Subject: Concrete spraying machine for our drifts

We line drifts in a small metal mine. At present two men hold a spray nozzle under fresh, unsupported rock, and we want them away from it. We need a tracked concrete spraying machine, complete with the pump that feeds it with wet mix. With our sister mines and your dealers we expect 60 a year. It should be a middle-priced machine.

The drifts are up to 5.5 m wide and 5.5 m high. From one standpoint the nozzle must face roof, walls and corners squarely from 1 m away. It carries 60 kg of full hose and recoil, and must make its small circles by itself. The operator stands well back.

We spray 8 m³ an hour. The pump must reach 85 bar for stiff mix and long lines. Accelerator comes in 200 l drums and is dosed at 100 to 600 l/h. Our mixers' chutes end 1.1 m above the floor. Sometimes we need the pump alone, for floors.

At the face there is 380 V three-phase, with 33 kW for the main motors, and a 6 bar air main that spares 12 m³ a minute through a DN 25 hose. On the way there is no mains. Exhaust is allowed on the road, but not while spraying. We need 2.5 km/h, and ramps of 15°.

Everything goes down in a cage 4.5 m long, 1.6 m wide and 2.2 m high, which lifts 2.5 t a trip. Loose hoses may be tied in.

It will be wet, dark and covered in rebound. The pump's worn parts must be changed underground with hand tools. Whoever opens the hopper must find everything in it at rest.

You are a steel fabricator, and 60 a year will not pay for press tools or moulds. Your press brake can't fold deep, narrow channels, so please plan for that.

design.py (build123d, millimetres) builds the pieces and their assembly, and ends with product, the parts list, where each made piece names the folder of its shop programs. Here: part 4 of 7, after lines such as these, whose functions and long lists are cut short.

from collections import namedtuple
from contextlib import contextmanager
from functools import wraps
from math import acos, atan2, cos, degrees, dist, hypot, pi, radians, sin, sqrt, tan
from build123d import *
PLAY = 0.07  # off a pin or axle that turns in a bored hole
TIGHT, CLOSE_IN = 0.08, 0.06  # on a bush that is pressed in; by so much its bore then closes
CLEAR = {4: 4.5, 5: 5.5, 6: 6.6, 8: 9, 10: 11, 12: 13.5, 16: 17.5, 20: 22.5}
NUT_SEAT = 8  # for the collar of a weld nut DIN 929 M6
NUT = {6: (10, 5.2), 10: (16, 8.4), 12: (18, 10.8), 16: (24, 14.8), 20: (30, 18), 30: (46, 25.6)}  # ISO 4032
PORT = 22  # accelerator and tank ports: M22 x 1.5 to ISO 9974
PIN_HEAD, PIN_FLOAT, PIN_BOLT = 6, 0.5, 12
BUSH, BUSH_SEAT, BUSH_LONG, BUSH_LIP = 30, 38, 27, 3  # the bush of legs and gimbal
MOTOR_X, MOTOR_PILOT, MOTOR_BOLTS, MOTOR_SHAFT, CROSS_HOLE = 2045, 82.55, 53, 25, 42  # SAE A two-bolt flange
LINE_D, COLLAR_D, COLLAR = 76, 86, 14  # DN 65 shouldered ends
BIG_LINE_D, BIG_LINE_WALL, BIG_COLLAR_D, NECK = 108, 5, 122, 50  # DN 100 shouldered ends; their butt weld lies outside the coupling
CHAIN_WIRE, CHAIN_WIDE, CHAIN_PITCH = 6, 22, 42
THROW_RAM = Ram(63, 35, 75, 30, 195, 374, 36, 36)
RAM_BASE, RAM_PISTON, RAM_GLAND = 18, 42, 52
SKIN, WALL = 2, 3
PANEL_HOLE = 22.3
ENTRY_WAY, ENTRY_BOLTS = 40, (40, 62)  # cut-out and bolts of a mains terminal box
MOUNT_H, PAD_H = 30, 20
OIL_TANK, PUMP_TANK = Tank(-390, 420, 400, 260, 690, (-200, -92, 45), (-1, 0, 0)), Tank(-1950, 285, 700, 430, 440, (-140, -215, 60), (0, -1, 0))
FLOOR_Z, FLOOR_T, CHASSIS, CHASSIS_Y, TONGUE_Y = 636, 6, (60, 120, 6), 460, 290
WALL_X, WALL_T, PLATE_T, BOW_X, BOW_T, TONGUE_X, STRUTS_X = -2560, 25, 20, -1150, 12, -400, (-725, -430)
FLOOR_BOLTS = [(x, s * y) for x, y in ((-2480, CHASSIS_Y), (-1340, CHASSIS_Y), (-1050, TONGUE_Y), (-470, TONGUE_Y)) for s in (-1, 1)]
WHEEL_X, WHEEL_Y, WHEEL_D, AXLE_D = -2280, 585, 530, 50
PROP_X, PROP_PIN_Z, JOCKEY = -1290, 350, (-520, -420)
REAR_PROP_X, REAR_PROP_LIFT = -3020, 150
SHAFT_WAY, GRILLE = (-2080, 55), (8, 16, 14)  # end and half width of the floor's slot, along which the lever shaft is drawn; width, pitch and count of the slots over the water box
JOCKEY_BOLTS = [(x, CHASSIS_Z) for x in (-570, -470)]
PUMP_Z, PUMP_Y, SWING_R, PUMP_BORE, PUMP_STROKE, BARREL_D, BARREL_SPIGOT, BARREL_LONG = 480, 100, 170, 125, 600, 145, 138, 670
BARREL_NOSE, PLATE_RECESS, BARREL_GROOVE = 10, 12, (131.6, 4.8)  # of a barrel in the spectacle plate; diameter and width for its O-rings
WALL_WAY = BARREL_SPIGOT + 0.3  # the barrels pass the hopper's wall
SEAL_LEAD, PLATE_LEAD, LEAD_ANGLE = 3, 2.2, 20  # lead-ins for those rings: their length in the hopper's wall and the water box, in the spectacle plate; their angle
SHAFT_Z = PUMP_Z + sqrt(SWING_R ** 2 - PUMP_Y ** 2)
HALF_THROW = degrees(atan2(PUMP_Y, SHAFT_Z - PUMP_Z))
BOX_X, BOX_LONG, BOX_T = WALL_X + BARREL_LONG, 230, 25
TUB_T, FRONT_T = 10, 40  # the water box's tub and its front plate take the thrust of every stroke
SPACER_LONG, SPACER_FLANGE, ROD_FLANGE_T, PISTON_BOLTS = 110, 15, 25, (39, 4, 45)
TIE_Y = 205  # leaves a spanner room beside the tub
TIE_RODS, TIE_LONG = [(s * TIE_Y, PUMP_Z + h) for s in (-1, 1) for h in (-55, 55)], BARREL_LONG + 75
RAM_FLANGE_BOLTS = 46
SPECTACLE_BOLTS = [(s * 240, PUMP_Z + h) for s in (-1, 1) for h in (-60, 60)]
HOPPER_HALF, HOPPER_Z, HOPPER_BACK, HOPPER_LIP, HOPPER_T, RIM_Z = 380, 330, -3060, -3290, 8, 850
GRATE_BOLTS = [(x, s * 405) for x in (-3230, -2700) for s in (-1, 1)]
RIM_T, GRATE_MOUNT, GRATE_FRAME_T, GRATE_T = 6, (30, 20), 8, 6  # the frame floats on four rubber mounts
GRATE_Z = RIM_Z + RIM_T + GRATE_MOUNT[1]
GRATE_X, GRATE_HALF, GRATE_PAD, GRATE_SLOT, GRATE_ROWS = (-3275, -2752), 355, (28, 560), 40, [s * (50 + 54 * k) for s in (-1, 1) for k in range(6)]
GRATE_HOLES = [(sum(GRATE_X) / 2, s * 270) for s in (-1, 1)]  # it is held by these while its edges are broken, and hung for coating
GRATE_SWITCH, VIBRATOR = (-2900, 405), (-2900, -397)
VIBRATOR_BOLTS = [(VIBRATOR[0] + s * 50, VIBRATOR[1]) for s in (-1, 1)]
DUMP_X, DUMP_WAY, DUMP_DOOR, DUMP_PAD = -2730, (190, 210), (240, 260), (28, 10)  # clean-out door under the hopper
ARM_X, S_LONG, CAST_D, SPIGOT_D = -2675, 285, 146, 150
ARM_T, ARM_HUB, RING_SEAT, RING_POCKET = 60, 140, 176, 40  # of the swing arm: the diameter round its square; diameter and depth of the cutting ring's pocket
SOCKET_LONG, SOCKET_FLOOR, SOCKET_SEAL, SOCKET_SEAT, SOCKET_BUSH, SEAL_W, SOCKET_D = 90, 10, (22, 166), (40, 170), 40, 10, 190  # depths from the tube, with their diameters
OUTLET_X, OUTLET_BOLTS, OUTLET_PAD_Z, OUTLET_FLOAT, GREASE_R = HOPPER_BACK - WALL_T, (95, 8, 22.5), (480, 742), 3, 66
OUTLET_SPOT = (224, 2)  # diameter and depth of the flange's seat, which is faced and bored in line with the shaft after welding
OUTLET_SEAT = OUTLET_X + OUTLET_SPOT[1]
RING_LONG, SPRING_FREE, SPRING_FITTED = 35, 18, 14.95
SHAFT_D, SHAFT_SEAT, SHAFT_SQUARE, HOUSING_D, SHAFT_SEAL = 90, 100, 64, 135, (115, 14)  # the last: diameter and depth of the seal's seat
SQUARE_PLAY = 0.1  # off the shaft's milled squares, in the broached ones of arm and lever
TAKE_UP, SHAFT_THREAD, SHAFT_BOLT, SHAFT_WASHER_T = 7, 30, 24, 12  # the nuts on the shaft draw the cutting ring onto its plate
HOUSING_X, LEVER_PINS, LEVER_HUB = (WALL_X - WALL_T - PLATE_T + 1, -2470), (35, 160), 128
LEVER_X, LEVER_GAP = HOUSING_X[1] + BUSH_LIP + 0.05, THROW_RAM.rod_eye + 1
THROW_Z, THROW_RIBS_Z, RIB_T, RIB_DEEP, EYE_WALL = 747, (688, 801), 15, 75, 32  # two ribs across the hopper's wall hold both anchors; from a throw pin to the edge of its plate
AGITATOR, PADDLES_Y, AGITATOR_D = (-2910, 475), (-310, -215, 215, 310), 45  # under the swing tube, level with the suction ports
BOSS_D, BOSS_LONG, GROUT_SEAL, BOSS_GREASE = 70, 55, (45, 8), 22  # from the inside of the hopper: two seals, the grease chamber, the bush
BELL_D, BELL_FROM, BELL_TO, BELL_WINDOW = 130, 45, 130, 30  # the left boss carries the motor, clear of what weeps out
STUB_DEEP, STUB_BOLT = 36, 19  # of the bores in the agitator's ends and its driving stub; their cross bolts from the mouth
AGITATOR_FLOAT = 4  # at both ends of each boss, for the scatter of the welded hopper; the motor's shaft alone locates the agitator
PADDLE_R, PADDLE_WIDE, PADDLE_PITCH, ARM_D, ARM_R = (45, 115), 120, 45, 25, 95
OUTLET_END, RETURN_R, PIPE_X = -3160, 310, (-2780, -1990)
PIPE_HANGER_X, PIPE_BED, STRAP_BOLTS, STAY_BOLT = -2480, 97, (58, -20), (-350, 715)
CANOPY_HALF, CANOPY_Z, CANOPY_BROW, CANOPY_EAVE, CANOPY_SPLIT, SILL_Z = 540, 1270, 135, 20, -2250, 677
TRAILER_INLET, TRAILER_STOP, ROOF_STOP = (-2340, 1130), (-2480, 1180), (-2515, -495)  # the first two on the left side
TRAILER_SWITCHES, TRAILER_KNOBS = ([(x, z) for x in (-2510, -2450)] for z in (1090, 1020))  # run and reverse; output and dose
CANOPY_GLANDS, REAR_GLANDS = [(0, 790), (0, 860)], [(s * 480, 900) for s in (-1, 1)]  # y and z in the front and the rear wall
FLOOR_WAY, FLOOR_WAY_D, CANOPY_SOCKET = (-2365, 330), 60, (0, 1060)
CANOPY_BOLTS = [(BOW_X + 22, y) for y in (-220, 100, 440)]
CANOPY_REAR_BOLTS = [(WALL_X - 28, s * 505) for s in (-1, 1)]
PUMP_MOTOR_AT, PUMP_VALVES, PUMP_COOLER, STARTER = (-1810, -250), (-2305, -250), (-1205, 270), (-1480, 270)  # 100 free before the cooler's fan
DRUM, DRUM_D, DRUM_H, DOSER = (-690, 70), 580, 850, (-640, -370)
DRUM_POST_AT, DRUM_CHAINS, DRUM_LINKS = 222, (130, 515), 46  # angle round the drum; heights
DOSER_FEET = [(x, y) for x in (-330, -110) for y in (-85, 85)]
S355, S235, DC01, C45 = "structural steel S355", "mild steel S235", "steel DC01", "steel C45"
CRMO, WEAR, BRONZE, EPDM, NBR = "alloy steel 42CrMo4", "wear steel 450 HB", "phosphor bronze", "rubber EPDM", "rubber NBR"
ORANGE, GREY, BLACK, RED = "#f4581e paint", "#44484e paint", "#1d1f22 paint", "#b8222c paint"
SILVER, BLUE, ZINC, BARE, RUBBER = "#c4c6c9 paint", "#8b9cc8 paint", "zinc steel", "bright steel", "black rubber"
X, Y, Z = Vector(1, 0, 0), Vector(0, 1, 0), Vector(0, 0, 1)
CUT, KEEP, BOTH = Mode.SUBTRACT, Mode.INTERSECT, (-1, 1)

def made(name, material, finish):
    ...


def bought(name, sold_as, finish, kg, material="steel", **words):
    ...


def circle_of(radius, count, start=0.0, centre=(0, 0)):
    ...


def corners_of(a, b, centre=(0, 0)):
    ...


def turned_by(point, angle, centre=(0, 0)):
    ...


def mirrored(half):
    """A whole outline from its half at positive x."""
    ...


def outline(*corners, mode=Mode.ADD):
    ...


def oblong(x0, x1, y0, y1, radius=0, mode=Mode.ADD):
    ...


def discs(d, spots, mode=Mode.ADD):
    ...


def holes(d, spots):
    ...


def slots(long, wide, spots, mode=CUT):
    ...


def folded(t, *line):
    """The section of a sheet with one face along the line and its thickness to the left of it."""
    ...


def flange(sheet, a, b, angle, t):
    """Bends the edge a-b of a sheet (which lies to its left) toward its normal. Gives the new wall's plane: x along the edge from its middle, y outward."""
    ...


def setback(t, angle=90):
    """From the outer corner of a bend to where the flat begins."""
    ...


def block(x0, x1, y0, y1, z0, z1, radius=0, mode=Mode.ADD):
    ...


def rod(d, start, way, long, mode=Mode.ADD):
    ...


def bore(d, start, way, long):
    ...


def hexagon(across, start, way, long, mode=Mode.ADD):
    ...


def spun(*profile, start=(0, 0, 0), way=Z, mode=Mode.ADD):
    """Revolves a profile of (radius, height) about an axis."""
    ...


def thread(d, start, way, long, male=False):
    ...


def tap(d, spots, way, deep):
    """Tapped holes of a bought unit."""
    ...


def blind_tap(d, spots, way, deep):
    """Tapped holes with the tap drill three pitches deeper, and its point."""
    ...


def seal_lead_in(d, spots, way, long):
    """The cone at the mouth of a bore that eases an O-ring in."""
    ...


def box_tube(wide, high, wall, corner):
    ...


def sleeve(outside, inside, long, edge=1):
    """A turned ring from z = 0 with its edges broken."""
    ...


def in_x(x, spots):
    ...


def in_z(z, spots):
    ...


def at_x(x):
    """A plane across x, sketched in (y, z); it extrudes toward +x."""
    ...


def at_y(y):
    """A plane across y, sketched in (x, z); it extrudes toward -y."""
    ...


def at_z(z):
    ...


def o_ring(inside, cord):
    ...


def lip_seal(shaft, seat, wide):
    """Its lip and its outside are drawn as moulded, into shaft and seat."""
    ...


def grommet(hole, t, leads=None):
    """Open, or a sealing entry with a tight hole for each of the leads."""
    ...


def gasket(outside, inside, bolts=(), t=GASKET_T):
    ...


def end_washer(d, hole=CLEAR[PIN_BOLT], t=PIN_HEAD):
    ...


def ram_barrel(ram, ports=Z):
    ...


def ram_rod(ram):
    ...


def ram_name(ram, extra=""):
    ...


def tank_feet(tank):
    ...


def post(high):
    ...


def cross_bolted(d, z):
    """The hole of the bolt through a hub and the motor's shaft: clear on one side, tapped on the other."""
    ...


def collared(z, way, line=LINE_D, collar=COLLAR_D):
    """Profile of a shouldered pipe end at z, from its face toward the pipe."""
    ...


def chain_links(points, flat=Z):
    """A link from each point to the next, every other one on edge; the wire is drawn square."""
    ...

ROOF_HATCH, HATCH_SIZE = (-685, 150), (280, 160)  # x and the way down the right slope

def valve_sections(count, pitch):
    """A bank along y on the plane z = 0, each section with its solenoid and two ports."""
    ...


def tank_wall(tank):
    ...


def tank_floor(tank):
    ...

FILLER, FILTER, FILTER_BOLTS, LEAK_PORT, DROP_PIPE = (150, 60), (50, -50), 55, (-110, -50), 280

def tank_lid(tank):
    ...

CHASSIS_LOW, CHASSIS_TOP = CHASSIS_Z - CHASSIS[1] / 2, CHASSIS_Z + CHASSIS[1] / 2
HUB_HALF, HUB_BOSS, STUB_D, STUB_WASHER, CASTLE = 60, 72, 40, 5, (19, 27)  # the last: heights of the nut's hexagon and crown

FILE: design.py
SPLIT_PIN_AT = HUB_HALF + STUB_WASHER + CASTLE[0] + 2.6


@bought("Trailer axle", "weld-on trailer axle 50 mm, 2500 kg, cross-drilled M24 stubs", GREY, 21)
def make_trailer_axle():
    seat, neck, end = WHEEL_Y - HUB_HALF - 0.05, WHEEL_Y + HUB_HALF - 2, WHEEL_Y + HUB_HALF + 38
    half = [(12, end), (12, neck), (STUB_D / 2, neck), (STUB_D / 2, seat), (AXLE_D / 2, seat)]
    with BuildPart() as p:  # the shoulder stands back, so that the nut sets the taper rollers
        spun((0, end), *half, *((r, -y) for r, y in reversed(half)), (0, -end), way=Y)
        for s in BOTH:
            bore(5, (-20, s * (WHEEL_Y + SPLIT_PIN_AT), 0), X, 40)
            thread(24, Y * s * neck, Y * s, end - neck, male=True)
    return p.part


@bought("Hub washer", "hardened thrust washer 25 x 56 x 5", BARE, 0.08)
def make_hub_washer():
    return end_washer(56, 25, STUB_WASHER)


@bought("Castle nut", "castle nut DIN 935 M24", ZINC, 0.13)
def make_castle_nut():
    with BuildPart() as p:
        hexagon(36, (0, 0, 0), Z, CASTLE[0])
        rod(34, (0, 0, 0), Z, CASTLE[1])
        with BuildSketch(at_z(CASTLE[0])):
            for k in range(3):
                Rectangle(40, 5.5, rotation=60 * k)
        extrude(amount=CASTLE[1], mode=CUT)
        tap(24, [(0, 0, 0)], Z, CASTLE[1])
    return p.part


@bought("Split pin", "split pin ISO 1234, 5 x 50", ZINC, 0.008, set=True)
def make_split_pin():
    with BuildPart() as p:  # its two legs are drawn as one up to where they are bent apart
        rod(4.6, (-21, 0, 0), X, 44)
        block(-23, -20.9, -11, 11, -2.3, 2.3)
        rod(9, (26, -2, 0), Y, 4)
        bore(4, (26, -2, 0), Y, 4)
    return p.part


@bought("Hub cap", "pressed grease cap 72", ZINC, 0.13)
def make_hub_cap():
    r = HUB_BOSS / 2 - 0.03
    with BuildPart() as p:
        spun((r, -10), (r + 1.5, -10), (r + 1.5, 44, 10), (0, 44), (0, 42.5), (r, 42.5, 8.5))
    return p.part


WHEEL = "trailer wheel 155/70 R12C on steel rim, with taper roller hub, 1250 kg at walking pace"


@bought("Wheel rim", WHEEL, "#d6d8da paint", 12)
def make_wheel_rim():
    r, boss = STUB_D / 2 + 0.05, HUB_BOSS / 2
    with BuildPart() as p:
        spun((r, -HUB_HALF), (45, -HUB_HALF), (45, 18), (85, 18), (132, 2), (146, 2), (146, -63), (170, -63), (170, -57), (152, -57), (152, 57), (170, 57), (170, 63), (146, 63), (142, 10), (132, 10), (85, 30), (boss, 30), (boss, HUB_HALF), (r, HUB_HALF))
        for x, y in circle_of(62, 5):
            hexagon(19, (x, y, 30), Z, 16)
    return p.part


@bought("Tyre", WHEEL, RUBBER, 8, "rubber NR")
def make_tyre():
    r = WHEEL_D / 2
    with BuildPart() as p:
        spun((152, -57), (172, -57), (205, -78, 20), (r, -68, 24), (r, 68, 24), (205, 78, 20), (172, 57), (152, 57))
        for z in (-26, 0, 26):
            spun((r - 7, z - 3), (r + 1, z - 3), (r + 1, z + 3), (r - 7, z + 3), mode=CUT)
    return p.part


def prop_tube(side, wall, z0, z1, pins):
    with BuildPart() as p:
        with BuildSketch(at_z(z0)):
            box_tube(side, side, wall, 9)
        extrude(amount=z1 - z0)
        for z in pins:
            bore(CLEAR[12], (-side, 0, z), X, 2 * side)
    return p.part


@made("Stand socket", S235, GREY)
def make_stand_socket():
    return prop_tube(70, 4.5, 290, CHASSIS_LOW, [PROP_PIN_Z])


@made("Stand leg", S235, GREY)
def make_stand_leg():
    return prop_tube(60, 4, 126, 500, [PROP_PIN_Z - REAR_PROP_LIFT, PROP_PIN_Z, PROP_PIN_Z + 120])


@made("Stand foot", S235, GREY)
def make_stand_foot():
    with BuildPart() as p:
        with BuildSketch(at_z(120)):
            RectangleRounded(100, 100, 10)
            holes(14, [(0, 0)])
        extrude(amount=6)
    return p.part


FOOT_LOOP, FOOT_LOOP_R = (60, 60), 14


@made("Stand loop", S235, GREY)
def make_stand_loop():
    with BuildPart() as p:  # by which the leg is lifted
        with BuildLine(Plane.XZ):
            FilletPolyline(*mirrored([(-FOOT_LOOP[0] / 2, 0), (-FOOT_LOOP[0] / 2, FOOT_LOOP[1])]), radius=FOOT_LOOP_R)
        with BuildSketch():
            discs(8, [(-FOOT_LOOP[0] / 2, 0)])
        sweep()
    return p.part


@bought("Jockey wheel", "jockey wheel 200 x 60, 500 kg, with reversible ratchet lever, bolt-on", GREY, 9)
def make_jockey_wheel():
    face = -TONGUE_Y - CHASSIS[0] / 2 - PAD_H - JOCKEY[1]
    with BuildPart() as p:  # wound up; wheel, fork and spindle are drawn as one
        block(-70, 70, face - 8, face, CHASSIS_LOW + 10, CHASSIS_TOP - 10)
        block(-25, 25, 0, face - 4, CHASSIS_LOW + 20, CHASSIS_TOP - 20)
        spun((0, 335), (26, 335), (26, 480), (34, 480), (34, 845, 6), (8, 845), (8, 870), (0, 870))
        rod(56, (0, 0, 850), Z, 24)  # ratchet: the lever is worked to and fro on the side away from drum and dosing pump
        block(-20, 6, -4, 4, 874, 882, 3)  # its pawl is thrown over here
        rod(14, (-40, 0, 862), X, 440)
        block(-35, 75, -42, 42, 328, 338, 8)
        for s in BOTH:
            with BuildSketch(at_y(s * 38 + 4)):
                outline((-30, 330), (70, 330), (115, 200, 18), (65, 200, 18))
            extrude(amount=8)
        spun((0, -36), (20, -36), (20, -30), (100, -30, 18), (100, 30, 18), (20, 30), (20, 36), (0, 36), start=(90, 0, 222), way=Y)
        for x, z in JOCKEY_BOLTS:
            bore(CLEAR[12], (x - JOCKEY[0], face, z), -Y, 8)
    return p.part


def floor_feet(spot, along):
    return [(spot[0], spot[1] + s * along) for s in BOTH]


BOX_FEET = {"Pump valves": floor_feet(PUMP_VALVES, 130), "Trailer cooler": floor_feet(PUMP_COOLER, 215), "Starter box": floor_feet(STARTER, 195)}


@made("Trailer floor", S235, GREY)
def make_trailer_floor():
    lip, edge = BOW_X + 40, -TONGUE_Y - CHASSIS[0] / 2
    slot = [(-2380, 170, 20), (-2380, 100, 10), (-2305, 100, 20), (-2305, SHAFT_WAY[1], 10), (*SHAFT_WAY, 20)]  # the throw lever and its shaft come forward in it
    with BuildPart() as p:
        with BuildSketch(at_z(CHASSIS_TOP)):
            outline((WALL_X, -CANOPY_HALF), (lip, -CANOPY_HALF, 10), (lip, -500), (-600, -500, 30), (-600, edge, 10), (TONGUE_X, edge, 10), (TONGUE_X, 380, 60), (lip, 380, 20), (lip, CANOPY_HALF, 10), (WALL_X, CANOPY_HALF), (WALL_X, 170), *slot, *((x, -y, r) for x, y, r in reversed(slot)), (WALL_X, -170))
            with Locations((TUB_X, -5)), GridLocations(GRILLE[1], 0, GRILLE[2], 1):  # the water box is filled through these; no finger passes
                SlotOverall(130, GRILLE[0], rotation=90, mode=CUT)
            oblong(-1460, -1230, -55, 35, 20, CUT)  # hoses of the drive cylinders
            holes(FLOOR_WAY_D, [FLOOR_WAY])
            holes(CLEAR[6], FLOOR_BOLTS)
            holes(CLEAR[10], tank_feet(PUMP_TANK))
            holes(6, CANOPY_BOLTS + [spot for feet in BOX_FEET.values() for spot in feet])
        extrude(amount=FLOOR_T)
    return p.part


@bought("Floor grommet", f"edge grommet for a {FLOOR_WAY_D} hole in {FLOOR_T} mm plate", RUBBER, 0.012, EPDM)
def make_floor_grommet():
    return grommet(FLOOR_WAY_D, FLOOR_T)


@made("Drum post", S235, GREY)
def make_drum_post():
    with BuildPart() as p:
        post(590)
    return p.part


BARRELS = [(s * PUMP_Y, PUMP_Z) for s in BOTH]
WALL_BACK = WALL_X - WALL_T
HOPPER_KNEE, HOPPER_SIDE_T = 750, 6
HOPPER_IN = HOPPER_HALF - HOPPER_SIDE_T


@made("Hopper wall", S355, ORANGE)
def make_hopper_wall():
    with BuildPart() as p:
        with BuildSketch(at_x(WALL_BACK)):
            outline(*mirrored([(HOPPER_HALF + 8, HOPPER_Z - 6, 6), (HOPPER_HALF + 8, 440, 20), (CANOPY_HALF - 5, CHASSIS_LOW - 8, 20), (CANOPY_HALF - 5, RIM_Z)]))
            holes(WALL_WAY, BARRELS)
            holes(HOUSING_D + 0.2, [(0, SHAFT_Z)])
            holes(20, TIE_RODS)
            holes(12, SPECTACLE_BOLTS)
        extrude(amount=WALL_T)
        seal_lead_in(WALL_WAY, in_x(WALL_X, BARRELS), -X, SEAL_LEAD)
    return p.part


@made("Hopper side", S235, ORANGE)
def make_hopper_side():
    with BuildPart() as p:
        with BuildSketch(Plane.XZ):
            outline((WALL_BACK, HOPPER_Z), (HOPPER_BACK, HOPPER_Z, 18), (HOPPER_BACK, HOPPER_KNEE, 10), (HOPPER_LIP, RIM_Z - 8), (HOPPER_LIP, RIM_Z), (WALL_BACK, RIM_Z))
            holes(BOSS_D + 0.2, [AGITATOR])
        extrude(amount=HOPPER_SIDE_T / 2, both=True)
    return p.part


def agitator_boss(*outer_end):
    """Along z from the inside of the hopper; grease enters from +x and leaves past the seals, which it keeps clean."""
    seal, deep, seat = GROUT_SEAL[0] / 2, 2 * GROUT_SEAL[1], BUSH_SEAT / 2
    spun((seal + 1, 0), (BOSS_D / 2 - 1, 0), (BOSS_D / 2, 1), *outer_end, (seat + 1, BOSS_LONG), (seat, BOSS_LONG - 1), (seat, deep), (seal, deep), (seal, 1))
    bore(6, (0, 0, BOSS_GREASE), X, BOSS_D)


@made("Agitator boss", S355, ORANGE)
def make_agitator_boss():
    with BuildPart() as p:
        agitator_boss((BOSS_D / 2, BOSS_LONG - 1), (BOSS_D / 2 - 1, BOSS_LONG))
    return p.part


BELL_PILOT = MOTOR_PILOT + 0.05


@made("Motor boss", S355, ORANGE)
def make_motor_boss():
    r, pilot = BELL_D / 2, BELL_PILOT / 2
    with BuildPart() as p:
        agitator_boss((BOSS_D / 2, BELL_FROM), (r - 1, BELL_FROM), (r, BELL_FROM + 1), (r, BELL_TO - 1), (r - 1, BELL_TO), (pilot, BELL_TO), (pilot, BELL_TO - 8), (pilot - 2, BELL_TO - 8), (pilot - 2, BOSS_LONG))
        bore(BELL_WINDOW, (-r, 0, BELL_TO - CROSS_HOLE), X, BELL_D)  # the cross bolt goes in above, spent grease drops out below
        blind_tap(10, [(0, s * MOTOR_BOLTS, BELL_TO) for s in BOTH], -Z, 17)
    return p.part


@made("Hopper belly", S235, ORANGE)
def make_hopper_belly():
    with BuildPart() as p:
        with BuildSketch(Plane.XZ):
            folded(HOPPER_T, (HOPPER_LIP + 5, RIM_Z - 10), (HOPPER_BACK, HOPPER_KNEE), (HOPPER_BACK, HOPPER_Z), (WALL_BACK, HOPPER_Z))
        extrude(amount=HOPPER_HALF - HOPPER_SIDE_T, both=True)
        with BuildSketch(at_x(HOPPER_BACK)):
            discs(SPIGOT_D + 6, [(0, SHAFT_Z)])
        extrude(amount=HOPPER_T, mode=CUT)
        with BuildSketch(at_z(HOPPER_Z)), Locations((DUMP_X, 0)):
            RectangleRounded(*DUMP_WAY, 10)
        extrude(amount=HOPPER_T, mode=CUT)
    return p.part


@made("Dump door", S235, ORANGE)
def make_dump_door():
    with BuildPart() as p:
        with BuildSketch():
            RectangleRounded(*DUMP_DOOR, 8)
        extrude(amount=6)
    return p.part


@bought("Dump seal", "self-adhesive EPDM sponge strip 15 x 6, closed cell", RUBBER, 0.02, "foam")
def make_dump_seal():
    return gasket([side + 30 for side in DUMP_WAY], DUMP_WAY, t=6)  # the door squeezes it to 4


@made("Dump pad", S235, ORANGE)
def make_dump_pad():
    with BuildPart() as p:
        with BuildSketch():
            RectangleRounded(DUMP_DOOR[0], DUMP_PAD[0], 4)
        extrude(amount=DUMP_PAD[1])
    return p.part


@made("Outlet pad", S355, ORANGE)
def make_outlet_pad():
    with BuildPart() as p:  # takes the 150 kN with which the concrete pushes the outlet off
        with BuildSketch(at_x(OUTLET_X)):
            oblong(-HOPPER_HALF, HOPPER_HALF, *OUTLET_PAD_Z, 8)
            holes(SPIGOT_D, [(0, SHAFT_Z)])
            holes(12, [*circle_of(*OUTLET_BOLTS, (0, SHAFT_Z)), STAY_BOLT])
        extrude(amount=WALL_T)
        bore(OUTLET_SPOT[0], (OUTLET_X, 0, SHAFT_Z), X, OUTLET_SPOT[1])
    return p.part


@made("Outlet rib", S355, ORANGE)
def make_outlet_rib():
    half = HOPPER_HALF - 10
    with BuildPart() as p:
        with BuildSketch(at_z(OUTLET_PAD_Z[0] + 3)):
            outline((OUTLET_X, -half), (OUTLET_X, half), (OUTLET_X - 45, half, 15), (OUTLET_X - 120, 120, 40), (OUTLET_X - 120, -120, 40), (OUTLET_X - 45, -half, 15))
        extrude(amount=PLATE_T)
    return p.part


@bought("Agitator seal", "polyurethane grout seal 30 x 45 x 8, lets spent grease out", "#d9a520 plastic", 0.008, "TPU")
def make_agitator_seal():
    return lip_seal(BUSH - PLAY, *GROUT_SEAL)


@made("Hopper rim", S235, ORANGE)
def make_hopper_rim():
    inside = HOPPER_HALF - HOPPER_SIDE_T
    with BuildPart() as p:
        with BuildSketch(at_z(RIM_Z)):
            oblong(HOPPER_LIP - 80, WALL_X, -480, 480, 30)
            oblong(WALL_X - 60, WALL_X, 5 - CANOPY_HALF, CANOPY_HALF - 5, 5)
            oblong(HOPPER_LIP + 12, WALL_BACK, -inside, inside, 3, CUT)
            holes(6, CANOPY_REAR_BOLTS)
            holes(8, GRATE_BOLTS)
            holes(36, [GRATE_SWITCH])
        extrude(amount=RIM_T)
    return p.part


@bought("Grate mount", "rubber mount 30 x 20, 45 Shore, M8 stud and M8 nut", RUBBER, 0.04)
def make_grate_mount():
    with BuildPart() as p:
        rod(GRATE_MOUNT[0], (0, 0, 0), Z, GRATE_MOUNT[1])
        rod(8, (0, 0, 0), -Z, 10)
        thread(8, (0, 0, 0), -Z, 10, male=True)
        tap(8, [(0, 0, GRATE_MOUNT[1])], -Z, 10)
    return p.part


def grate_slots(x0, x1):
    with Locations(*(((x0 + x1) / 2, y) for y in GRATE_ROWS)):
        RectangleRounded(x1 - x0, GRATE_SLOT, 8, mode=CUT)


@made("Grate frame", S235, GREY)
def make_grate_frame():
    front = WALL_X - 55
    with BuildPart() as p:  # carries vibrator and switch, which stay wired when the grate is swung up
        with BuildSketch(at_z(GRATE_Z)):
            oblong(GRATE_X[0] - GRATE_PAD[0] - 10, front, -428, 428, 10)
            oblong(GRATE_X[0] + 15, GRATE_X[1] - 15, 12 - GRATE_HALF, GRATE_HALF - 12, 10, CUT)
            grate_slots(GRATE_X[1] + GRATE_PAD[0] + 10, front - 18)
            holes(CLEAR[8], GRATE_BOLTS)
            holes(8, VIBRATOR_BOLTS)
            holes(18, [GRATE_SWITCH])
        extrude(amount=GRATE_FRAME_T)
    return p.part


@made("Grate", S235, GREY)
def make_grate():
    (rear, front), (x, y) = GRATE_X, GRATE_SWITCH
    with BuildPart() as p:
        with BuildSketch(at_z(GRATE_Z + GRATE_FRAME_T)):
            oblong(rear, front, -GRATE_HALF, GRATE_HALF, 10)
            oblong(x - 20, x + 20, GRATE_HALF - 10, y + 16, 6)  # over the switch
            grate_slots(rear + 22, (rear + front) / 2 - 12)
            grate_slots((rear + front) / 2 + 12, front - 22)
            holes(CLEAR[6], GRATE_HOLES)
        extrude(amount=GRATE_T)
    return p.part


@made("Grate pad", S235, GREY)
def make_grate_pad():
    with BuildPart() as p:
        with BuildSketch():
            RectangleRounded(*GRATE_PAD, 4)
        extrude(amount=GRATE_T)
    return p.part


@bought("Grate switch", "inductive safety switch M18 x 1, flush, 2 channels, 24 V, PL d, with lock nut", "nickel", 0.12, "brass")
def make_grate_switch():
    with BuildPart() as p:  # looks up through the frame at the grate's tab
        rod(18, (0, 0, GRATE_FRAME_T - 1), -Z, 65)
        hexagon(24, (0, 0, 0), -Z, 4)
        thread(18, (0, 0, 0), Z, GRATE_FRAME_T - 1, male=True)
    return p.part


@bought("Grate vibrator", "vibration motor 380 V 40 W, IP66", ORANGE, 2.2, "aluminium")
def make_grate_vibrator():
    with BuildPart() as p:
        block(-62, 62, -22, 22, 0, 8, 6)
        block(-35, 35, -22, 22, 8, 110, 6)
        rod(70, (-38, 0, 125), X, 76)
        rod(20, (0, 0, 155), Z, 25)
        for x, y in VIBRATOR_BOLTS:
            bore(CLEAR[8], (x - VIBRATOR[0], y - VIBRATOR[1], 0), Z, 8)
    return p.part


@made("Splash guard", S235, ORANGE)
def make_splash_guard():
    front, tail, low, top = WALL_X - 44, -3250, RIM_Z + RIM_T, 1250
    with BuildPart() as p:
        with BuildSketch(at_z(low)):
            folded(WALL, (tail, -440), (front, -440), (front, 440), (tail, 440))
        extrude(amount=top - low)
        with BuildSketch(Plane.XZ):
            outline((tail, low), (front + 1, low), (front + 1, top), (-2740, top, 20), (tail, 930, 20))
        extrude(amount=CANOPY_HALF, both=True, mode=KEEP)
    return p.part


@made("Spectacle plate", WEAR, BARE)
def make_spectacle_plate():
    with BuildPart() as p:
        with BuildSketch(at_x(WALL_BACK - PLATE_T)):
            outline(*mirrored([(110, 355, 80), (265, 395, 20), (265, 570, 20)]))
            holes(PUMP_BORE, BARRELS)
            holes(HOUSING_D + 5, [(0, SHAFT_Z)])
            holes(CLEAR[12], SPECTACLE_BOLTS)
        extrude(amount=PLATE_T)
        for spot in in_x(WALL_BACK, BARRELS):
            bore(BARREL_SPIGOT, spot, -X, PLATE_RECESS)
        seal_lead_in(BARREL_SPIGOT, in_x(WALL_BACK, BARRELS), -X, PLATE_LEAD)
    return p.part


@made("Shaft housing", S355, ORANGE)
def make_shaft_housing():
    a, b, seal, deep, long = SHAFT_SEAT / 2, HOUSING_D / 2, SHAFT_SEAL[0] / 2, SHAFT_SEAL[1], HOUSING_X[1] - HOUSING_X[0]
    with BuildPart() as p:
        spun((seal + 1, 0), (b - 1, 0), (b, 1), (b, long - 1), (b - 1, long), (a + 1, long), (a, long - 1), (a, deep + 1), (a + 1, deep), (seal, deep), (seal, 1))
        bore(6, (0, 0, (long + deep) / 2), X, HOUSING_D)
    return p.part


@bought("Shaft seal", "polyurethane grout seal 90 x 115 x 10, lets spent grease out", "#d9a520 plastic", 0.04, "TPU")
def make_shaft_seal():
    return lip_seal(SHAFT_D - PLAY, SHAFT_SEAL[0], SEAL_W)


FAR_PIN = turned_by(LEVER_PINS, HALF_THROW, (0, SHAFT_Z))

THROW_Y = FAR_PIN[0] + sqrt((THROW_RAM.closed + THROW_RAM.stroke) ** 2 - (FAR_PIN[1] - THROW_Z) ** 2)  # a throw ends in the cushion of the cylinder that pushes; the idle one never bottoms
FORK_X = LEVER_X + 2 * PLATE_T + LEVER_GAP


@made("Throw rib", S355, ORANGE)
def make_throw_rib():
    edge, ear = CANOPY_HALF - 5, THROW_Y - EYE_WALL
    half = [(WALL_X, edge, 0), (FORK_X + 5, edge, 5), (FORK_X + 5, ear, 5), (LEVER_X + PLATE_T + 4, ear, 10), (WALL_X + RIB_DEEP, 330, 100)]
    with BuildPart() as p:
        with BuildSketch():
            outline(*half, *((x, -y, r) for x, y, r in reversed(half)))
            holes(26, [((HOUSING_X[0] + SHAFT_SEAL[1] + HOUSING_X[1]) / 2, 0)])  # for the grease gun
        extrude(amount=RIB_T)
    return p.part


@made("Throw lug", S355, ORANGE)
def make_throw_lug():
    with BuildPart() as p:
        with BuildSketch(at_x(0)):
            oblong(-PLATE_T, PLATE_T, THROW_RIBS_Z[0] + RIB_T, THROW_RIBS_Z[1])
            discs(2 * EYE_WALL, [(0, THROW_Z)])
            holes(THROW_RAM.pin, [(0, THROW_Z)])
        extrude(amount=PLATE_T)
    return p.part


def s_bend(outside, inside=0):
    radius = (S_LONG ** 2 + SWING_R ** 2) / (4 * SWING_R)
    with BuildPart() as p:
        with BuildLine(Plane.XY):
            RadiusArc((0, -SWING_R), (-S_LONG / 2, -SWING_R / 2), radius)
            RadiusArc((-S_LONG / 2, -SWING_R / 2), (-S_LONG, 0), -radius)
        with BuildSketch(Plane((0, -SWING_R, 0), z_dir=X)):
            Circle(outside / 2)
            if inside:
                Circle(inside / 2, mode=CUT)
        sweep()
    return p.part


@made("Swing tube", "cast steel", GREY)
def make_swing_tube():
    return s_bend(CAST_D, PUMP_BORE)


@made("Swing arm", S355, GREY)
def make_swing_arm():
    with BuildPart() as p:
        with BuildSketch(at_x(ARM_X)):
            Circle(ARM_HUB / 2)
            discs(RING_SEAT + 28, [(0, -SWING_R)])
            outline(*mirrored([(ARM_HUB / 2 - 4, 15), (96, 32 - SWING_R)]))
            holes(PUMP_BORE, [(0, -SWING_R)])
            Rectangle(SHAFT_SQUARE, SHAFT_SQUARE, mode=CUT)
        extrude(amount=ARM_T)
        bore(RING_SEAT, (ARM_X + ARM_T, 0, -SWING_R), -X, RING_POCKET)
    return p.part


@made("Cutting ring", WEAR, BARE)
def make_cutting_ring():
    with BuildPart() as p:
        sleeve(RING_SEAT - 0.4, PUMP_BORE, RING_LONG)
    return p.part


@bought("Ring spring", "rubber spring for a DN 125 cutting ring", RUBBER, 0.2, "rubber NR")
def make_ring_spring():
    with BuildPart() as p:
        spun((65, 0), (87.5, 0), (87.5, SPRING_FREE), (65, SPRING_FREE))  # squeezed by a sixth: 8 kN on the ring
    return p.part


@made("Tube socket", S355, GREY)
def make_tube_socket():
    r, seat, land = SOCKET_D / 2, SOCKET_SEAT[1] / 2, SPIGOT_D / 2 + 0.3
    with BuildPart() as p:
        spun((PUMP_BORE / 2, 0), (r - 1, 0), (r, 1), (r, SOCKET_LONG - 1), (r - 1, SOCKET_LONG), (seat + 1, SOCKET_LONG), (seat, SOCKET_LONG - 1), (seat, SOCKET_SEAT[0]),
             (land, SOCKET_SEAT[0]), (land, SOCKET_FLOOR), (PUMP_BORE / 2, SOCKET_FLOOR))
        bore(SOCKET_SEAL[1], (0, 0, SOCKET_SEAL[0]), Z, SEAL_W + 1)
    return p.part


@made("Socket bush", BRONZE, "bronze")
def make_socket_bush():
    with BuildPart() as p:
        sleeve(SOCKET_SEAT[1] + TIGHT, SPIGOT_D + CLOSE_IN, SOCKET_BUSH)
    return p.part


@bought("Outlet seal", "polyurethane U-cup 150 x 166 x 10, 250 bar", "#d9a520 plastic", 0.04, "TPU")
def make_outlet_seal():
    return lip_seal(SPIGOT_D - SPIGOT_PLAY, SOCKET_SEAL[1], SEAL_W)


@bought("Outlet wiper", "polyurethane grout seal 150 x 170 x 10, lets spent grease out", "#d9a520 plastic", 0.05, "TPU")
def make_outlet_wiper():
    return lip_seal(SPIGOT_D - SPIGOT_PLAY, SOCKET_SEAT[1], SEAL_W)


SPIGOT_LONG, SPIGOT_PLAY = ARM_X - S_LONG - SOCKET_FLOOR - OUTLET_FLOAT - OUTLET_SEAT, 0.1
GREASE_OUT = ARM_X - S_LONG - SOCKET_SEAT[0] - SOCKET_BUSH / 2 - OUTLET_SEAT  # from the flange to the middle of the bush
OUTLET_FLANGE = (110, 30)  # radius, thickness
GREASE_WAYS = [(5, (0, -OUTLET_FLANGE[0], 12), Y, OUTLET_FLANGE[0] - GREASE_R), (6.8, (0, -GREASE_R, OUTLET_FLANGE[1]), -Z, OUTLET_FLANGE[1] + GREASE_OUT),
               (4, (0, -SPIGOT_D / 2, -GREASE_OUT), Y, SPIGOT_D / 2 - GREASE_R)]  # diameter, start, way and depth of its drillings


@made("Outlet", S355, RED)
def make_outlet():
    spigot, long, r, (rim, t) = SPIGOT_LONG, OUTLET_SEAT - OUTLET_END, (SPIGOT_D - SPIGOT_PLAY) / 2, OUTLET_FLANGE
    with BuildPart() as p:  # the spigot is hard chromed; grease runs from the rim to the middle of the bush
        spun((PUMP_BORE / 2, -spigot), (r - 1, -spigot), (r, 2 - spigot), (r, 0), (rim, 0), (rim, t), (BIG_LINE_D / 2, t), *reversed(collared(long, -1, BIG_LINE_D, BIG_COLLAR_D)), (49, long), (49, 8))
        for x, y in circle_of(*OUTLET_BOLTS):
            bore(CLEAR[12], (x, y, 0), Z, t)
        for d, start, way, deep in GREASE_WAYS:
            spun((0, 0), (d / 2, 0), (d / 2, deep), (0, deep + 0.3 * d), start=start, way=way, mode=CUT)
        bore(6, GREASE_WAYS[0][1], Y, 8)
        bore(8, GREASE_WAYS[1][1], -Z, 13)
    return p.part


SHAFT_LONG = FORK_X + SHAFT_WASHER_T + 2 * NUT[SHAFT_THREAD][1] + 5 - ARM_X - 0.5
SHAFT_ROUND = (ARM_T - 0.5, LEVER_X - TAKE_UP - ARM_X - 0.5)  # between its two squares
SHAFT_NECK, SHAFT_FLATS = SHAFT_ROUND[1] + 2 * PLATE_T + LEVER_GAP, SHAFT_SQUARE - SQUARE_PLAY


def lever_shaft(squares=True):
    r, neck = (SHAFT_D - PLAY) / 2, SHAFT_THREAD / 2
    with BuildPart() as p:
        spun((0, 0), (r - 1, 0), (r, 1), (r, SHAFT_NECK - 1), (r - 1, SHAFT_NECK), (neck, SHAFT_NECK), (neck, SHAFT_LONG - 2), (neck - 2, SHAFT_LONG), (0, SHAFT_LONG))
        blind_tap(SHAFT_BOLT, [(0, 0, 0)], Z, 43)
        for z0, z1 in ((0, SHAFT_ROUND[0]), (SHAFT_ROUND[1], SHAFT_NECK)) * squares:
            with BuildSketch(at_z(z0)):
                Circle(SHAFT_D)
                Rectangle(SHAFT_FLATS, SHAFT_FLATS, mode=CUT)
            extrude(amount=z1 - z0, mode=CUT)
    return p.part


@made("Lever shaft", CRMO, "chrome")
def make_lever_shaft():
    return lever_shaft()


@bought("Shaft nut", "hexagon nut ISO 4032 M30, class 10", ZINC, 0.22)
def make_shaft_nut():
    with BuildPart() as p:
        hexagon(NUT[SHAFT_THREAD][0], (0, 0, 0), Z, NUT[SHAFT_THREAD][1])
        tap(SHAFT_THREAD, [(0, 0, 0)], Z, NUT[SHAFT_THREAD][1])
    return p.part


@made("Throw lever", S355, GREY)
def make_throw_lever():
    with BuildPart() as p:  # two make a fork for the rod eyes
        with BuildSketch(at_x(0)):
            outline(*mirrored([(LEVER_HUB / 2, -LEVER_HUB / 2, 60), (LEVER_PINS[0] + EYE_WALL, LEVER_PINS[1] + EYE_WALL, 30)]))
            Rectangle(SHAFT_SQUARE, SHAFT_SQUARE, mode=CUT)
            holes(THROW_RAM.pin, [(s * LEVER_PINS[0], LEVER_PINS[1]) for s in BOTH])
        extrude(amount=PLATE_T)
    return p.part


@made("Lever hub", S355, GREY)
def make_lever_hub():
    with BuildPart() as p:  # its square carries torque with the plates'
        with BuildSketch():
            Circle(LEVER_HUB / 2 - 8)
            Rectangle(SHAFT_SQUARE, SHAFT_SQUARE, mode=CUT)
        extrude(amount=LEVER_GAP)
    return p.part


THROW_RAM_NAME = ram_name(THROW_RAM, ", cushioned")


@bought("Throw cylinder", THROW_RAM_NAME, BLACK, 5)
def make_throw_cylinder():
    with BuildPart() as p:
        ram_barrel(THROW_RAM)
    return p.part


@bought("Throw piston rod", THROW_RAM_NAME, "chrome", 3.6)
def make_throw_piston_rod():
    return ram_rod(THROW_RAM)


BARREL_SEALS = (5.5 - WALL_T - BARREL_NOSE, BARREL_LONG + BOX_T / 2)


@made("Concrete cylinder", S355, GREY)
def make_concrete_cylinder():
    a, b, c, nose, end = PUMP_BORE / 2, BARREL_SPIGOT / 2 - 0.05, BARREL_D / 2, -WALL_T - BARREL_NOSE, BARREL_LONG + BOX_T
    floor, half = BARREL_GROOVE[0] / 2, BARREL_GROOVE[1] / 2
    with BuildPart() as p:  # from honed tube, with 0.25 of hard chrome in the bore
        spun((a, nose), (b - 0.6, nose), (b, nose + 1.5), (b, 0), (c, 0), (c, BARREL_LONG), (b, BARREL_LONG), (b, end - 1.5), (b - 0.6, end), (a + 2, end), (a, end - 5))
        for z in BARREL_SEALS:
            spun((floor, z - half), (c, z - half), (c, z + half), (floor, z + half), mode=CUT)
    return p.part


@bought("Barrel seal", "ORING 131x4", RUBBER, 0.006, "rubber NBR")
def make_barrel_seal():
    return o_ring(131, 4)


@bought("Flange seal", "ORING 65x3", RUBBER, 0.002, "rubber NBR")
def make_flange_seal():
    return o_ring(65, 3)


PISTON_LONG, DRIVE_X, SPACER_D, FLANGE_GROOVE = 90, BOX_X + BOX_T + BOX_LONG + FRONT_T, 100, 2.3
ROD_END = PISTON_LONG + SPACER_LONG + ROD_FLANGE_T  # from the piston's face to the rod's shoulder
STROKE_SWITCH = (RAM_GLAND + PUMP_STROKE + 10, 90)  # from the flange; its plug from the axis. It sees the piston come home
DRIVE = f"hydraulic cylinder 80/50 x {PUMP_STROKE}, front flange with O-ring groove, M24 rod end, with a 24 V stroke switch, 280 bar"


@bought("Concrete piston", "concrete pump piston DN 125, urethane cups, 4 x M10", "#d9a520 plastic", 3.5, "TPU")
def make_concrete_piston():
    r = PUMP_BORE / 2 - 0.05
    with BuildPart() as p:
        spun((0, 6), (45, 6), (r - 3, 0), (r, 0), (r, 30), (r - 6, 36), (r - 6, 54), (r, 60), (r, PISTON_LONG), (0, PISTON_LONG))
        tap(10, in_z(PISTON_LONG, circle_of(*PISTON_BOLTS)), -Z, 24)
    return p.part


@made("Piston spacer", S355, ZINC)
def make_piston_spacer():
    r, t = SPACER_D / 2, SPACER_FLANGE
    with BuildPart() as p:  # with it taken out in the water box, the rod draws the piston out of its barrel
        spun((0, 0), (r - 1, 0), (r, 1), (r, SPACER_LONG - 1), (r - 1, SPACER_LONG), (0, SPACER_LONG))
        spun((25, t), (r, t), (r, SPACER_LONG - t), (25, SPACER_LONG - t), mode=CUT)
        for spot in in_z(0, circle_of(*PISTON_BOLTS)):
            bore(CLEAR[10], spot, Z, SPACER_LONG)
    return p.part


@made("Rod flange", S355, ZINC)
def make_rod_flange():
    r = SPACER_D / 2
    with BuildPart() as p:
        spun((12, 0), (r - 1, 0), (r, 1), (r, ROD_FLANGE_T - 1), (r - 1, ROD_FLANGE_T), (12, ROD_FLANGE_T))
        for spot in in_z(0, circle_of(*PISTON_BOLTS)):
            bore(10, spot, Z, ROD_FLANGE_T)
    return p.part


@bought("Drive cylinder", DRIVE, BLACK, 16)
def make_drive_cylinder():
    long = RAM_GLAND + RAM_PISTON + PUMP_STROKE
    with BuildPart() as p:
        rod(95, (0, 0, 0), Z, long + RAM_BASE)
        block(-60, 60, -60, 60, 0, 20, 10)
        for z in (RAM_GLAND + 30, long - 15):
            rod(30, (0, 0, z), Y, 62)
        rod(30, (0, 0, STROKE_SWITCH[0]), X, 58)
        rod(18, (0, 0, STROKE_SWITCH[0]), X, STROKE_SWITCH[1])
        bore(80, (0, 0, RAM_GLAND), Z, long - RAM_GLAND)
        bore(50.1, (0, 0, 0), Z, RAM_GLAND)
        spun((31.7, 0), (35.7, 0), (35.7, FLANGE_GROOVE), (31.7, FLANGE_GROOVE), mode=CUT)
        for x, y in corners_of(RAM_FLANGE_BOLTS, RAM_FLANGE_BOLTS):
            bore(CLEAR[12], (x, y, 0), Z, 20)
    return p.part


@bought("Drive piston rod", DRIVE, "chrome", 16)
def make_drive_piston_rod():
    long = DRIVE_X + RAM_GLAND - WALL_X - ROD_END
    with BuildPart() as p:
        spun((0, -24), (12, -24), (12, 0), (25, 0), (25, long), (39.95, long), (39.95, long + RAM_PISTON), (0, long + RAM_PISTON))
        thread(24, (0, 0, 0), -Z, 24, male=True)
    return p.part


TUB_HALF, TUB_Z = 170 + TUB_T, (PUMP_Z - 79 - TUB_T, CHASSIS_TOP - 8)
TUB_X, TUB_WAY, TUB_COVER = BOX_X + BOX_T + BOX_LONG / 2, (170, 274), (220, 324)  # the hand hole through which a piston is changed
TUB_WAY_R = 60  # its corners are strained at every stroke
TUB_BOLTS = [*corners_of(98, 150), *corners_of(98, 50), (0, -150), (0, 150)]


@made("Water box back", S355, GREY)
def make_water_box_back():
    with BuildPart() as p:
        with BuildSketch(at_x(BOX_X)):
            oblong(-TIE_Y - 28, TIE_Y + 28, TUB_Z[0] - 8, TUB_Z[1], 10)
            holes(BARREL_SPIGOT, BARRELS)
            holes(CLEAR[20], TIE_RODS)
        extrude(amount=BOX_T)
        seal_lead_in(BARREL_SPIGOT, in_x(BOX_X, BARRELS), X, SEAL_LEAD)
    return p.part


@made("Water box tub", S355, GREY)
def make_water_box_tub():
    with BuildPart() as p:  # of S355MC, which folds round one thickness; its ends are bevelled by hand, and welded through to both plates, which are preheated
        with BuildSketch(at_x(BOX_X + BOX_T)):
            folded(TUB_T, (-TUB_HALF, TUB_Z[1]), (-TUB_HALF, TUB_Z[0]), (TUB_HALF, TUB_Z[0]), (TUB_HALF, TUB_Z[1]))
        extrude(amount=BOX_LONG)
        with BuildSketch(Plane((TUB_X, 0, TUB_Z[0]))):
            RectangleRounded(*TUB_WAY, TUB_WAY_R)
            discs(6, TUB_BOLTS)
        extrude(amount=TUB_T, mode=CUT)
    return p.part


@made("Water box gasket", EPDM, RUBBER)
def make_water_box_gasket():
    return gasket(TUB_COVER, TUB_WAY, TUB_BOLTS)


@made("Water box cover", S235, GREY)
def make_water_box_cover():
    with BuildPart() as p:
        with BuildSketch():
            RectangleRounded(*TUB_COVER, 6)
            holes(CLEAR[6], TUB_BOLTS)
            holes(32, [(0, 0)])
        extrude(amount=6)
    return p.part


@made("Water box front", S355, GREY)
def make_water_box_front():
    with BuildPart() as p:
        with BuildSketch(at_x(DRIVE_X - FRONT_T)):
            oblong(-TUB_HALF - 8, TUB_HALF + 8, TUB_Z[0] - 8, TUB_Z[1], 10)
            holes(54, BARRELS)
        extrude(amount=FRONT_T)
        for barrel in BARRELS:
            blind_tap(12, in_x(DRIVE_X, corners_of(RAM_FLANGE_BOLTS, RAM_FLANGE_BOLTS, barrel)), -X, 24)
    return p.part


@bought("Tie rod", f"double-ended stud M20 x {TIE_LONG}, class 8.8", ZINC, 1.8)
def make_tie_rod():
    with BuildPart() as p:
        rod(20, (0, 0, 0), -Z, TIE_LONG)
        thread(20, (0, 0, 0), -Z, 30, male=True)
        thread(20, (0, 0, -TIE_LONG), Z, 50, male=True)
    return p.part


AGITATOR_Y, STUB_HEAD_Y = HOPPER_IN - AGITATOR_FLOAT, HOPPER_IN + BOSS_LONG + BUSH_LIP + AGITATOR_FLOAT  # ends of the shaft; undersides of the stubs' heads


def shaft_socket(z, way):
    """The bore for a 25 mm shaft end in the face at z."""
    r = MOTOR_SHAFT / 2
    return [(r + 1, z), (r, z + way), (r, z + way * STUB_DEEP), (0, z + way * (STUB_DEEP + 0.6 * r))]


@made("Agitator shaft", S355, GREY)
def make_agitator_shaft():
    long, r = 2 * AGITATOR_Y, AGITATOR_D / 2
    with BuildPart() as p:
        spun(*reversed(shaft_socket(0, 1)), (r - 1, 0), (r, 1), (r, long - 1), (r - 1, long), *shaft_socket(long, -1))
        for z in (STUB_BOLT, long - STUB_BOLT):
            cross_bolted(AGITATOR_D, z)
        for k, y in enumerate(PADDLES_Y):
            way = (Y, X)[k % 2]
            bore(ARM_D, Z * (AGITATOR_Y - y) - way * 30, way, 60)
    return p.part


STUB_JOURNAL, DRIVE_HEAD = STUB_HEAD_Y - AGITATOR_Y, HOPPER_IN + BELL_TO - CROSS_HOLE + STUB_BOLT - STUB_HEAD_Y


def agitator_stub(head, drilled=True):
    """From under its head at z = 0. Seals and bush run on its hard chromed journal; it is changed from outside when that is worn."""
    r, tip, end, big = (BUSH - PLAY) / 2, MOTOR_SHAFT / 2 - 0.02, 2 - STUB_JOURNAL - STUB_DEEP, AGITATOR_D / 2
    with BuildPart() as p:
        spun((0, end), (tip - 1, end), (tip, end + 1), (tip, -STUB_JOURNAL), (r - 0.5, -STUB_JOURNAL), (r, 1.5 - STUB_JOURNAL), (r, 0), (big, 0), (big, head - 1), (big - 1, head),
             *(shaft_socket(head, -1) if head > STUB_DEEP else [(0, head)]))
        if drilled:
            bore(10.2, (0, -big, -STUB_JOURNAL - STUB_BOLT), Y, 2 * big)
        if drilled and head > STUB_DEEP:
            cross_bolted(AGITATOR_D, head - STUB_BOLT)
    return p.part


@made("Agitator stub", CRMO, "chrome")
def make_agitator_stub():
    return agitator_stub(PIN_HEAD)


@made("Driving stub", CRMO, "chrome")
def make_driving_stub():
    return agitator_stub(DRIVE_HEAD)


@made("Agitator arm", S355, GREY)
def make_agitator_arm():
    with BuildPart() as p:
        rod(ARM_D, (0, 0, -ARM_R), Z, 2 * ARM_R)
    return p.part


@made("Agitator paddle", S355, GREY)
def make_agitator_paddle():
    with BuildPart() as p:  # slotted over its arm, and pitched to push the mix toward the ports
        with BuildSketch():
            oblong(*PADDLE_R, -PADDLE_WIDE / 2, PADDLE_WIDE / 2, 10)
            oblong(0, ARM_R, -ARM_D / 2 - 0.1, ARM_D / 2 + 0.1, mode=CUT)
        extrude(amount=5, both=True)
    return p.part


RETURN_LEG = 320


@made("Return bend", S355, RED)
def make_return_bend():
    with BuildPart() as p:
        with BuildLine():
            Line((-NECK, 0), (-RETURN_LEG, 0))
            ThreePointArc((-RETURN_LEG, 0), (-RETURN_LEG - RETURN_R, -RETURN_R), (-RETURN_LEG, -2 * RETURN_R))
            Line((-RETURN_LEG, -2 * RETURN_R), (PIPE_X[0] - OUTLET_END - NECK, -2 * RETURN_R))
        with BuildSketch(at_x(-NECK)):
            Circle(BIG_LINE_D / 2)
            Circle(BIG_LINE_D / 2 - BIG_LINE_WALL, mode=CUT)
        sweep()
    return p.part


@made("Pipe collar", S355, RED)
def make_pipe_collar():
    r, bevel = BIG_LINE_D / 2, BIG_LINE_WALL - 1
    with BuildPart() as p:  # a weld neck, bevelled to a root face of 1 for a butt weld through the whole wall
        spun((r - BIG_LINE_WALL, 0), *collared(0, 1, BIG_LINE_D, BIG_COLLAR_D), (r, NECK - bevel), (r - bevel, NECK), (r - BIG_LINE_WALL, NECK))
    return p.part


@made("Bend stay", S235, RED)
def make_bend_stay():
    pipe = (-2 * RETURN_R, SHAFT_Z)
    with BuildPart() as p:
        with BuildSketch(at_x(OUTLET_X)):
            SlotCenterPoint(((pipe[0] + STAY_BOLT[0]) / 2, (pipe[1] + STAY_BOLT[1]) / 2), STAY_BOLT, 30)
            holes(BIG_LINE_D + 0.1, [pipe])
            holes(CLEAR[12], [STAY_BOLT])
        extrude(amount=-8)
    return p.part


@bought("Line taper", "concrete pump taper pipe DN 100 to DN 65, 790 long, shouldered ends", RED, 9)
def make_line_taper():
    long = PIPE_X[1] - PIPE_X[0]
    with BuildPart() as p:
        spun((49, 0), *collared(0, 1, BIG_LINE_D, BIG_COLLAR_D), (BIG_LINE_D / 2, 40), (LINE_D / 2, long - 40), *reversed(collared(long, -1)), (31, long))
    return p.part


@made("Pump tank wall", S235, ORANGE)
def make_pump_tank_wall():
    return tank_wall(PUMP_TANK)


@made("Pump tank floor", S235, ORANGE)
def make_pump_tank_floor():
    return tank_floor(PUMP_TANK)


@made("Pump tank lid", S235, ORANGE)
def make_pump_tank_lid():
    return tank_lid(PUMP_TANK)


def floor_foot(name):
    along = dist(*BOX_FEET[name]) / 2
    block(-40, 40, -along - 14, along + 14, 0, 6, 5)
    for s in BOTH:
        bore(CLEAR[6], (0, s * along, 0), Z, 6)


@bought("Pump valves", "valve block for a concrete pump: main, swing and agitator valves, 24 V coils, reliefs at 235 and 200 bar, with 4 l accumulator and a dump valve that opens without current", "#2f5fa8 paint", 34, "cast iron")
def make_pump_valves():
    with BuildPart() as p:
        floor_foot("Pump valves")
        valve_sections(3, 55)
        rod(32, (0, -100, 50), -Y, 60)
        spun((0, 20), (65, 20, 20), (65, 380, 30), (0, 380), start=(0, -210, 0))
    return p.part


@bought("Trailer cooler", "air-blast oil cooler 8 kW with 380 V 250 W fan", BLACK, 18, "aluminium")
def make_trailer_cooler():
    with BuildPart() as p:
        floor_foot("Trailer cooler")
        block(-35, 35, -195, 195, 0, 430, 6)
        rod(340, (-35, 0, 220), -X, 55)
    return p.part


@bought("Starter box", "pump starter 22 kW 380 V, star-delta, with earth leakage trip, overloads, 0.75 kW inverter, 24 V supply, CAN pump controller and safety relay, in an earthed steel box", "#c9cbc4 paint", 24)
def make_starter_box():
    with BuildPart() as p:
        floor_foot("Starter box")
        block(-85, 85, -175, 175, 0, 450, 8)
    return p.part


EAVE_X, SILL_TAB = (WALL_X + 14, BOW_X - CANOPY_BROW - 14), (CANOPY_HALF - 24, CANOPY_HALF - 12)
FILTER_HATCH = (PUMP_TANK.x + FILTER[0], PUMP_TANK.y + FILTER[1])


@made("Canopy", DC01, ORANGE)
def make_canopy():
    side, half = CANOPY_HALF - setback(SKIN), (EAVE_X[1] - EAVE_X[0]) / 2
    louvres = [(y, 715 + 72 * k) for y in (-365, -122, 122, 365) for k in range(6)]
    with BuildPart() as p:
        with BuildSketch(Plane.XZ):
            folded(SKIN, (BOW_X + 38, FLOOR_Z + SKIN), (BOW_X, FLOOR_Z + SKIN), (BOW_X, CANOPY_Z - CANOPY_BROW), (BOW_X - CANOPY_BROW, CANOPY_Z), (WALL_X, CANOPY_Z), (WALL_X, RIM_Z + 6 + SKIN), (WALL_X - 41, RIM_Z + 6 + SKIN))
        extrude(amount=CANOPY_HALF, both=True)
        for s in BOTH:  # eaves, which carry the doors
            block(EAVE_X[0] - 3, EAVE_X[1] + 3, *sorted((s * (side - 2), s * CANOPY_HALF)), CANOPY_Z - SKIN, CANOPY_Z, mode=CUT)
            block(*EAVE_X, *sorted((s * (side - 2), s * side)), CANOPY_Z - SKIN, CANOPY_Z)
            with BuildSketch(flange(Plane((0, 0, CANOPY_Z), X, -Z), *[(x, -s * side) for x in EAVE_X][::s], 90, SKIN)):
                outline(*mirrored([(half, 0), (half - 30, CANOPY_EAVE - setback(SKIN))]))
            extrude(amount=SKIN)
        with BuildSketch(at_x(BOW_X)):
            for y, z in louvres:
                outline((y - 82, z - 18, 3), (y + 82, z - 18, 3), (y + 72, z + 18, 22), (y - 72, z + 18, 22))
            for s in BOTH:
                oblong(s * (SILL_TAB[0] - 0.1), s * (SILL_TAB[1] + 0.1), SILL_Z - WALL - 0.1, SILL_Z + 0.1)
        extrude(amount=-SKIN, mode=CUT)
        for x, y, z in in_z(FLOOR_Z, CANOPY_BOLTS) + in_z(RIM_Z + 6, CANOPY_REAR_BOLTS):
            bore(CLEAR[6], (x, y, z), Z, SKIN)
        for spot in in_x(BOW_X, [*CANOPY_GLANDS, CANOPY_SOCKET]):
            bore(PANEL_HOLE, spot, -X, SKIN)
        bore(PANEL_HOLE, (*ROOF_STOP, CANOPY_Z), -Z, SKIN)
        with BuildSketch(at_z(CANOPY_Z)), Locations(FILTER_HATCH):  # the return filter is lifted out here
            RectangleRounded(HATCH_SIZE[0] + 4, HATCH_SIZE[1] + 4, 12)
        extrude(amount=-SKIN, mode=CUT)
        for spot in in_x(WALL_X, REAR_GLANDS):
            bore(PANEL_HOLE, spot, X, SKIN)
    return p.part


def canopy_quarter(controls=False):
    with BuildPart() as p:
        with BuildSketch(Plane.XZ):
            outline((WALL_X + SKIN, FLOOR_Z), (CANOPY_SPLIT, FLOOR_Z), (CANOPY_SPLIT, CANOPY_Z - CANOPY_EAVE), (WALL_X + SKIN, CANOPY_Z - CANOPY_EAVE))
            slots(190, 16, [(-2385, 695 + 43 * k) for k in range(5)])
            if controls:
                holes(PANEL_HOLE, [TRAILER_STOP, *TRAILER_SWITCHES, *TRAILER_KNOBS])
                holes(ENTRY_WAY, [TRAILER_INLET])
                holes(NUT_SEAT, corners_of(*ENTRY_BOLTS, TRAILER_INLET))
        extrude(amount=SKIN / 2, both=True)
    return p.part


@made("Canopy quarter", DC01, ORANGE)
def make_canopy_quarter():
    return canopy_quarter()


@made("Control quarter", DC01, ORANGE)
def make_control_quarter():
    return canopy_quarter(controls=True)


@made("Canopy sill", S235, ORANGE)
def make_canopy_sill():
    half = (BOW_X - SKIN - CANOPY_SPLIT) / 2
    with BuildPart() as p:  # the flap shuts over it, above the concrete pipe
        with BuildSketch(at_x(0)):
            folded(WALL, (CANOPY_HALF - 24, FLOOR_Z), (CANOPY_HALF, FLOOR_Z), (CANOPY_HALF, SILL_Z), (CANOPY_HALF - 24, SILL_Z))
        extrude(amount=half, both=True)
        block(-half - SKIN, half + SKIN, *SILL_TAB, SILL_Z - WALL, SILL_Z)  # a tab at each end, so that it fits either side
    return p.part


def canopy_door(side):
    y, top, front, brow = CANOPY_HALF, CANOPY_Z - CANOPY_EAVE - 2, BOW_X - SKIN - 2, CANOPY_BROW - CANOPY_EAVE
    line = [(y - 16, SILL_Z + 3), (y, SILL_Z + 3), (y, 810), (y + 8, 862), (y, 880), (y, 1040), (y + 8, 1090), (y, 1108), (y, top)]  # two ribs
    with BuildPart() as p:
        with BuildSketch(at_x(CANOPY_SPLIT + 3)):
            folded(SKIN, *[(side * a, b) for a, b in line][::side])
        extrude(amount=front - CANOPY_SPLIT - 3)
        with BuildSketch(Plane.XZ):
            outline((front, top - brow), (front, top), (front - brow, top))
        extrude(amount=2 * y, both=True, mode=CUT)
    return p.part


@made("Right canopy door", DC01, ORANGE)
def make_right_canopy_door():
    return canopy_door(-1)


@made("Left canopy door", DC01, ORANGE)
def make_left_canopy_door():
    return canopy_door(1)


@bought("Roof vent", "weld-on mushroom vent 150", SILVER, 0.6)
def make_roof_vent():
    with BuildPart() as p:
        spun((48, 0), (52, 0), (52, 30), (78, 30), (78, 72, 25), (0, 72), (0, 68), (48, 68))
    return p.part


DOSING = "hose pump 70 to 700 l/h with 380 V 0.75 kW gear motor for inverter drive"
DOSER_Z, DOSER_PORTS = 145, (88, 320)


@bought("Dosing drive", DOSING, BLACK, 24, "cast iron")
def make_dosing_drive():
    with BuildPart() as p:
        block(-350, -92, -100, 100, 0, 10, 6)
        block(-230, -90, -62, 62, 8, DOSER_Z + 85, 10)
        rod(140, (-230, 0, DOSER_Z), -X, 220)
        block(-380, -280, -45, 45, DOSER_Z, DOSER_Z + 110, 6)
        for x, y in DOSER_FEET:
            bore(CLEAR[12], (x, y, 0), Z, 10)
    return p.part


@bought("Dosing head", DOSING, "#d9683a paint", 11, "aluminium")
def make_dosing_head():
    with BuildPart() as p:
        spun((0, -90), (125, -90), (125, 0, 6), (104, 0), (104, -30), (30, -30), (30, -10), (0, -10), start=(0, 0, DOSER_Z), way=X)
        for s in BOTH:
            rod(40, (-55, s * DOSER_PORTS[0], DOSER_Z + 60), Z, DOSER_PORTS[1] - DOSER_Z - 60)
            tap(PORT, [(-55, s * DOSER_PORTS[0], DOSER_PORTS[1])], -Z, 16)
    return p.part


BUNG, CHAIN_R = (10, 90), (DRUM_D + CHAIN_WIDE) / 2 + 0.5


@bought("Drum chain", "long-link chain 6 x 42, 1.9 m, closed by a quick link", ZINC, 1.3)
def make_drum_chain():
    ring = in_z(0, circle_of(CHAIN_R / cos(pi / DRUM_LINKS), DRUM_LINKS, -180 / DRUM_LINKS))
    with BuildPart() as p:
        chain_links([*ring, ring[0]])
    return p.part
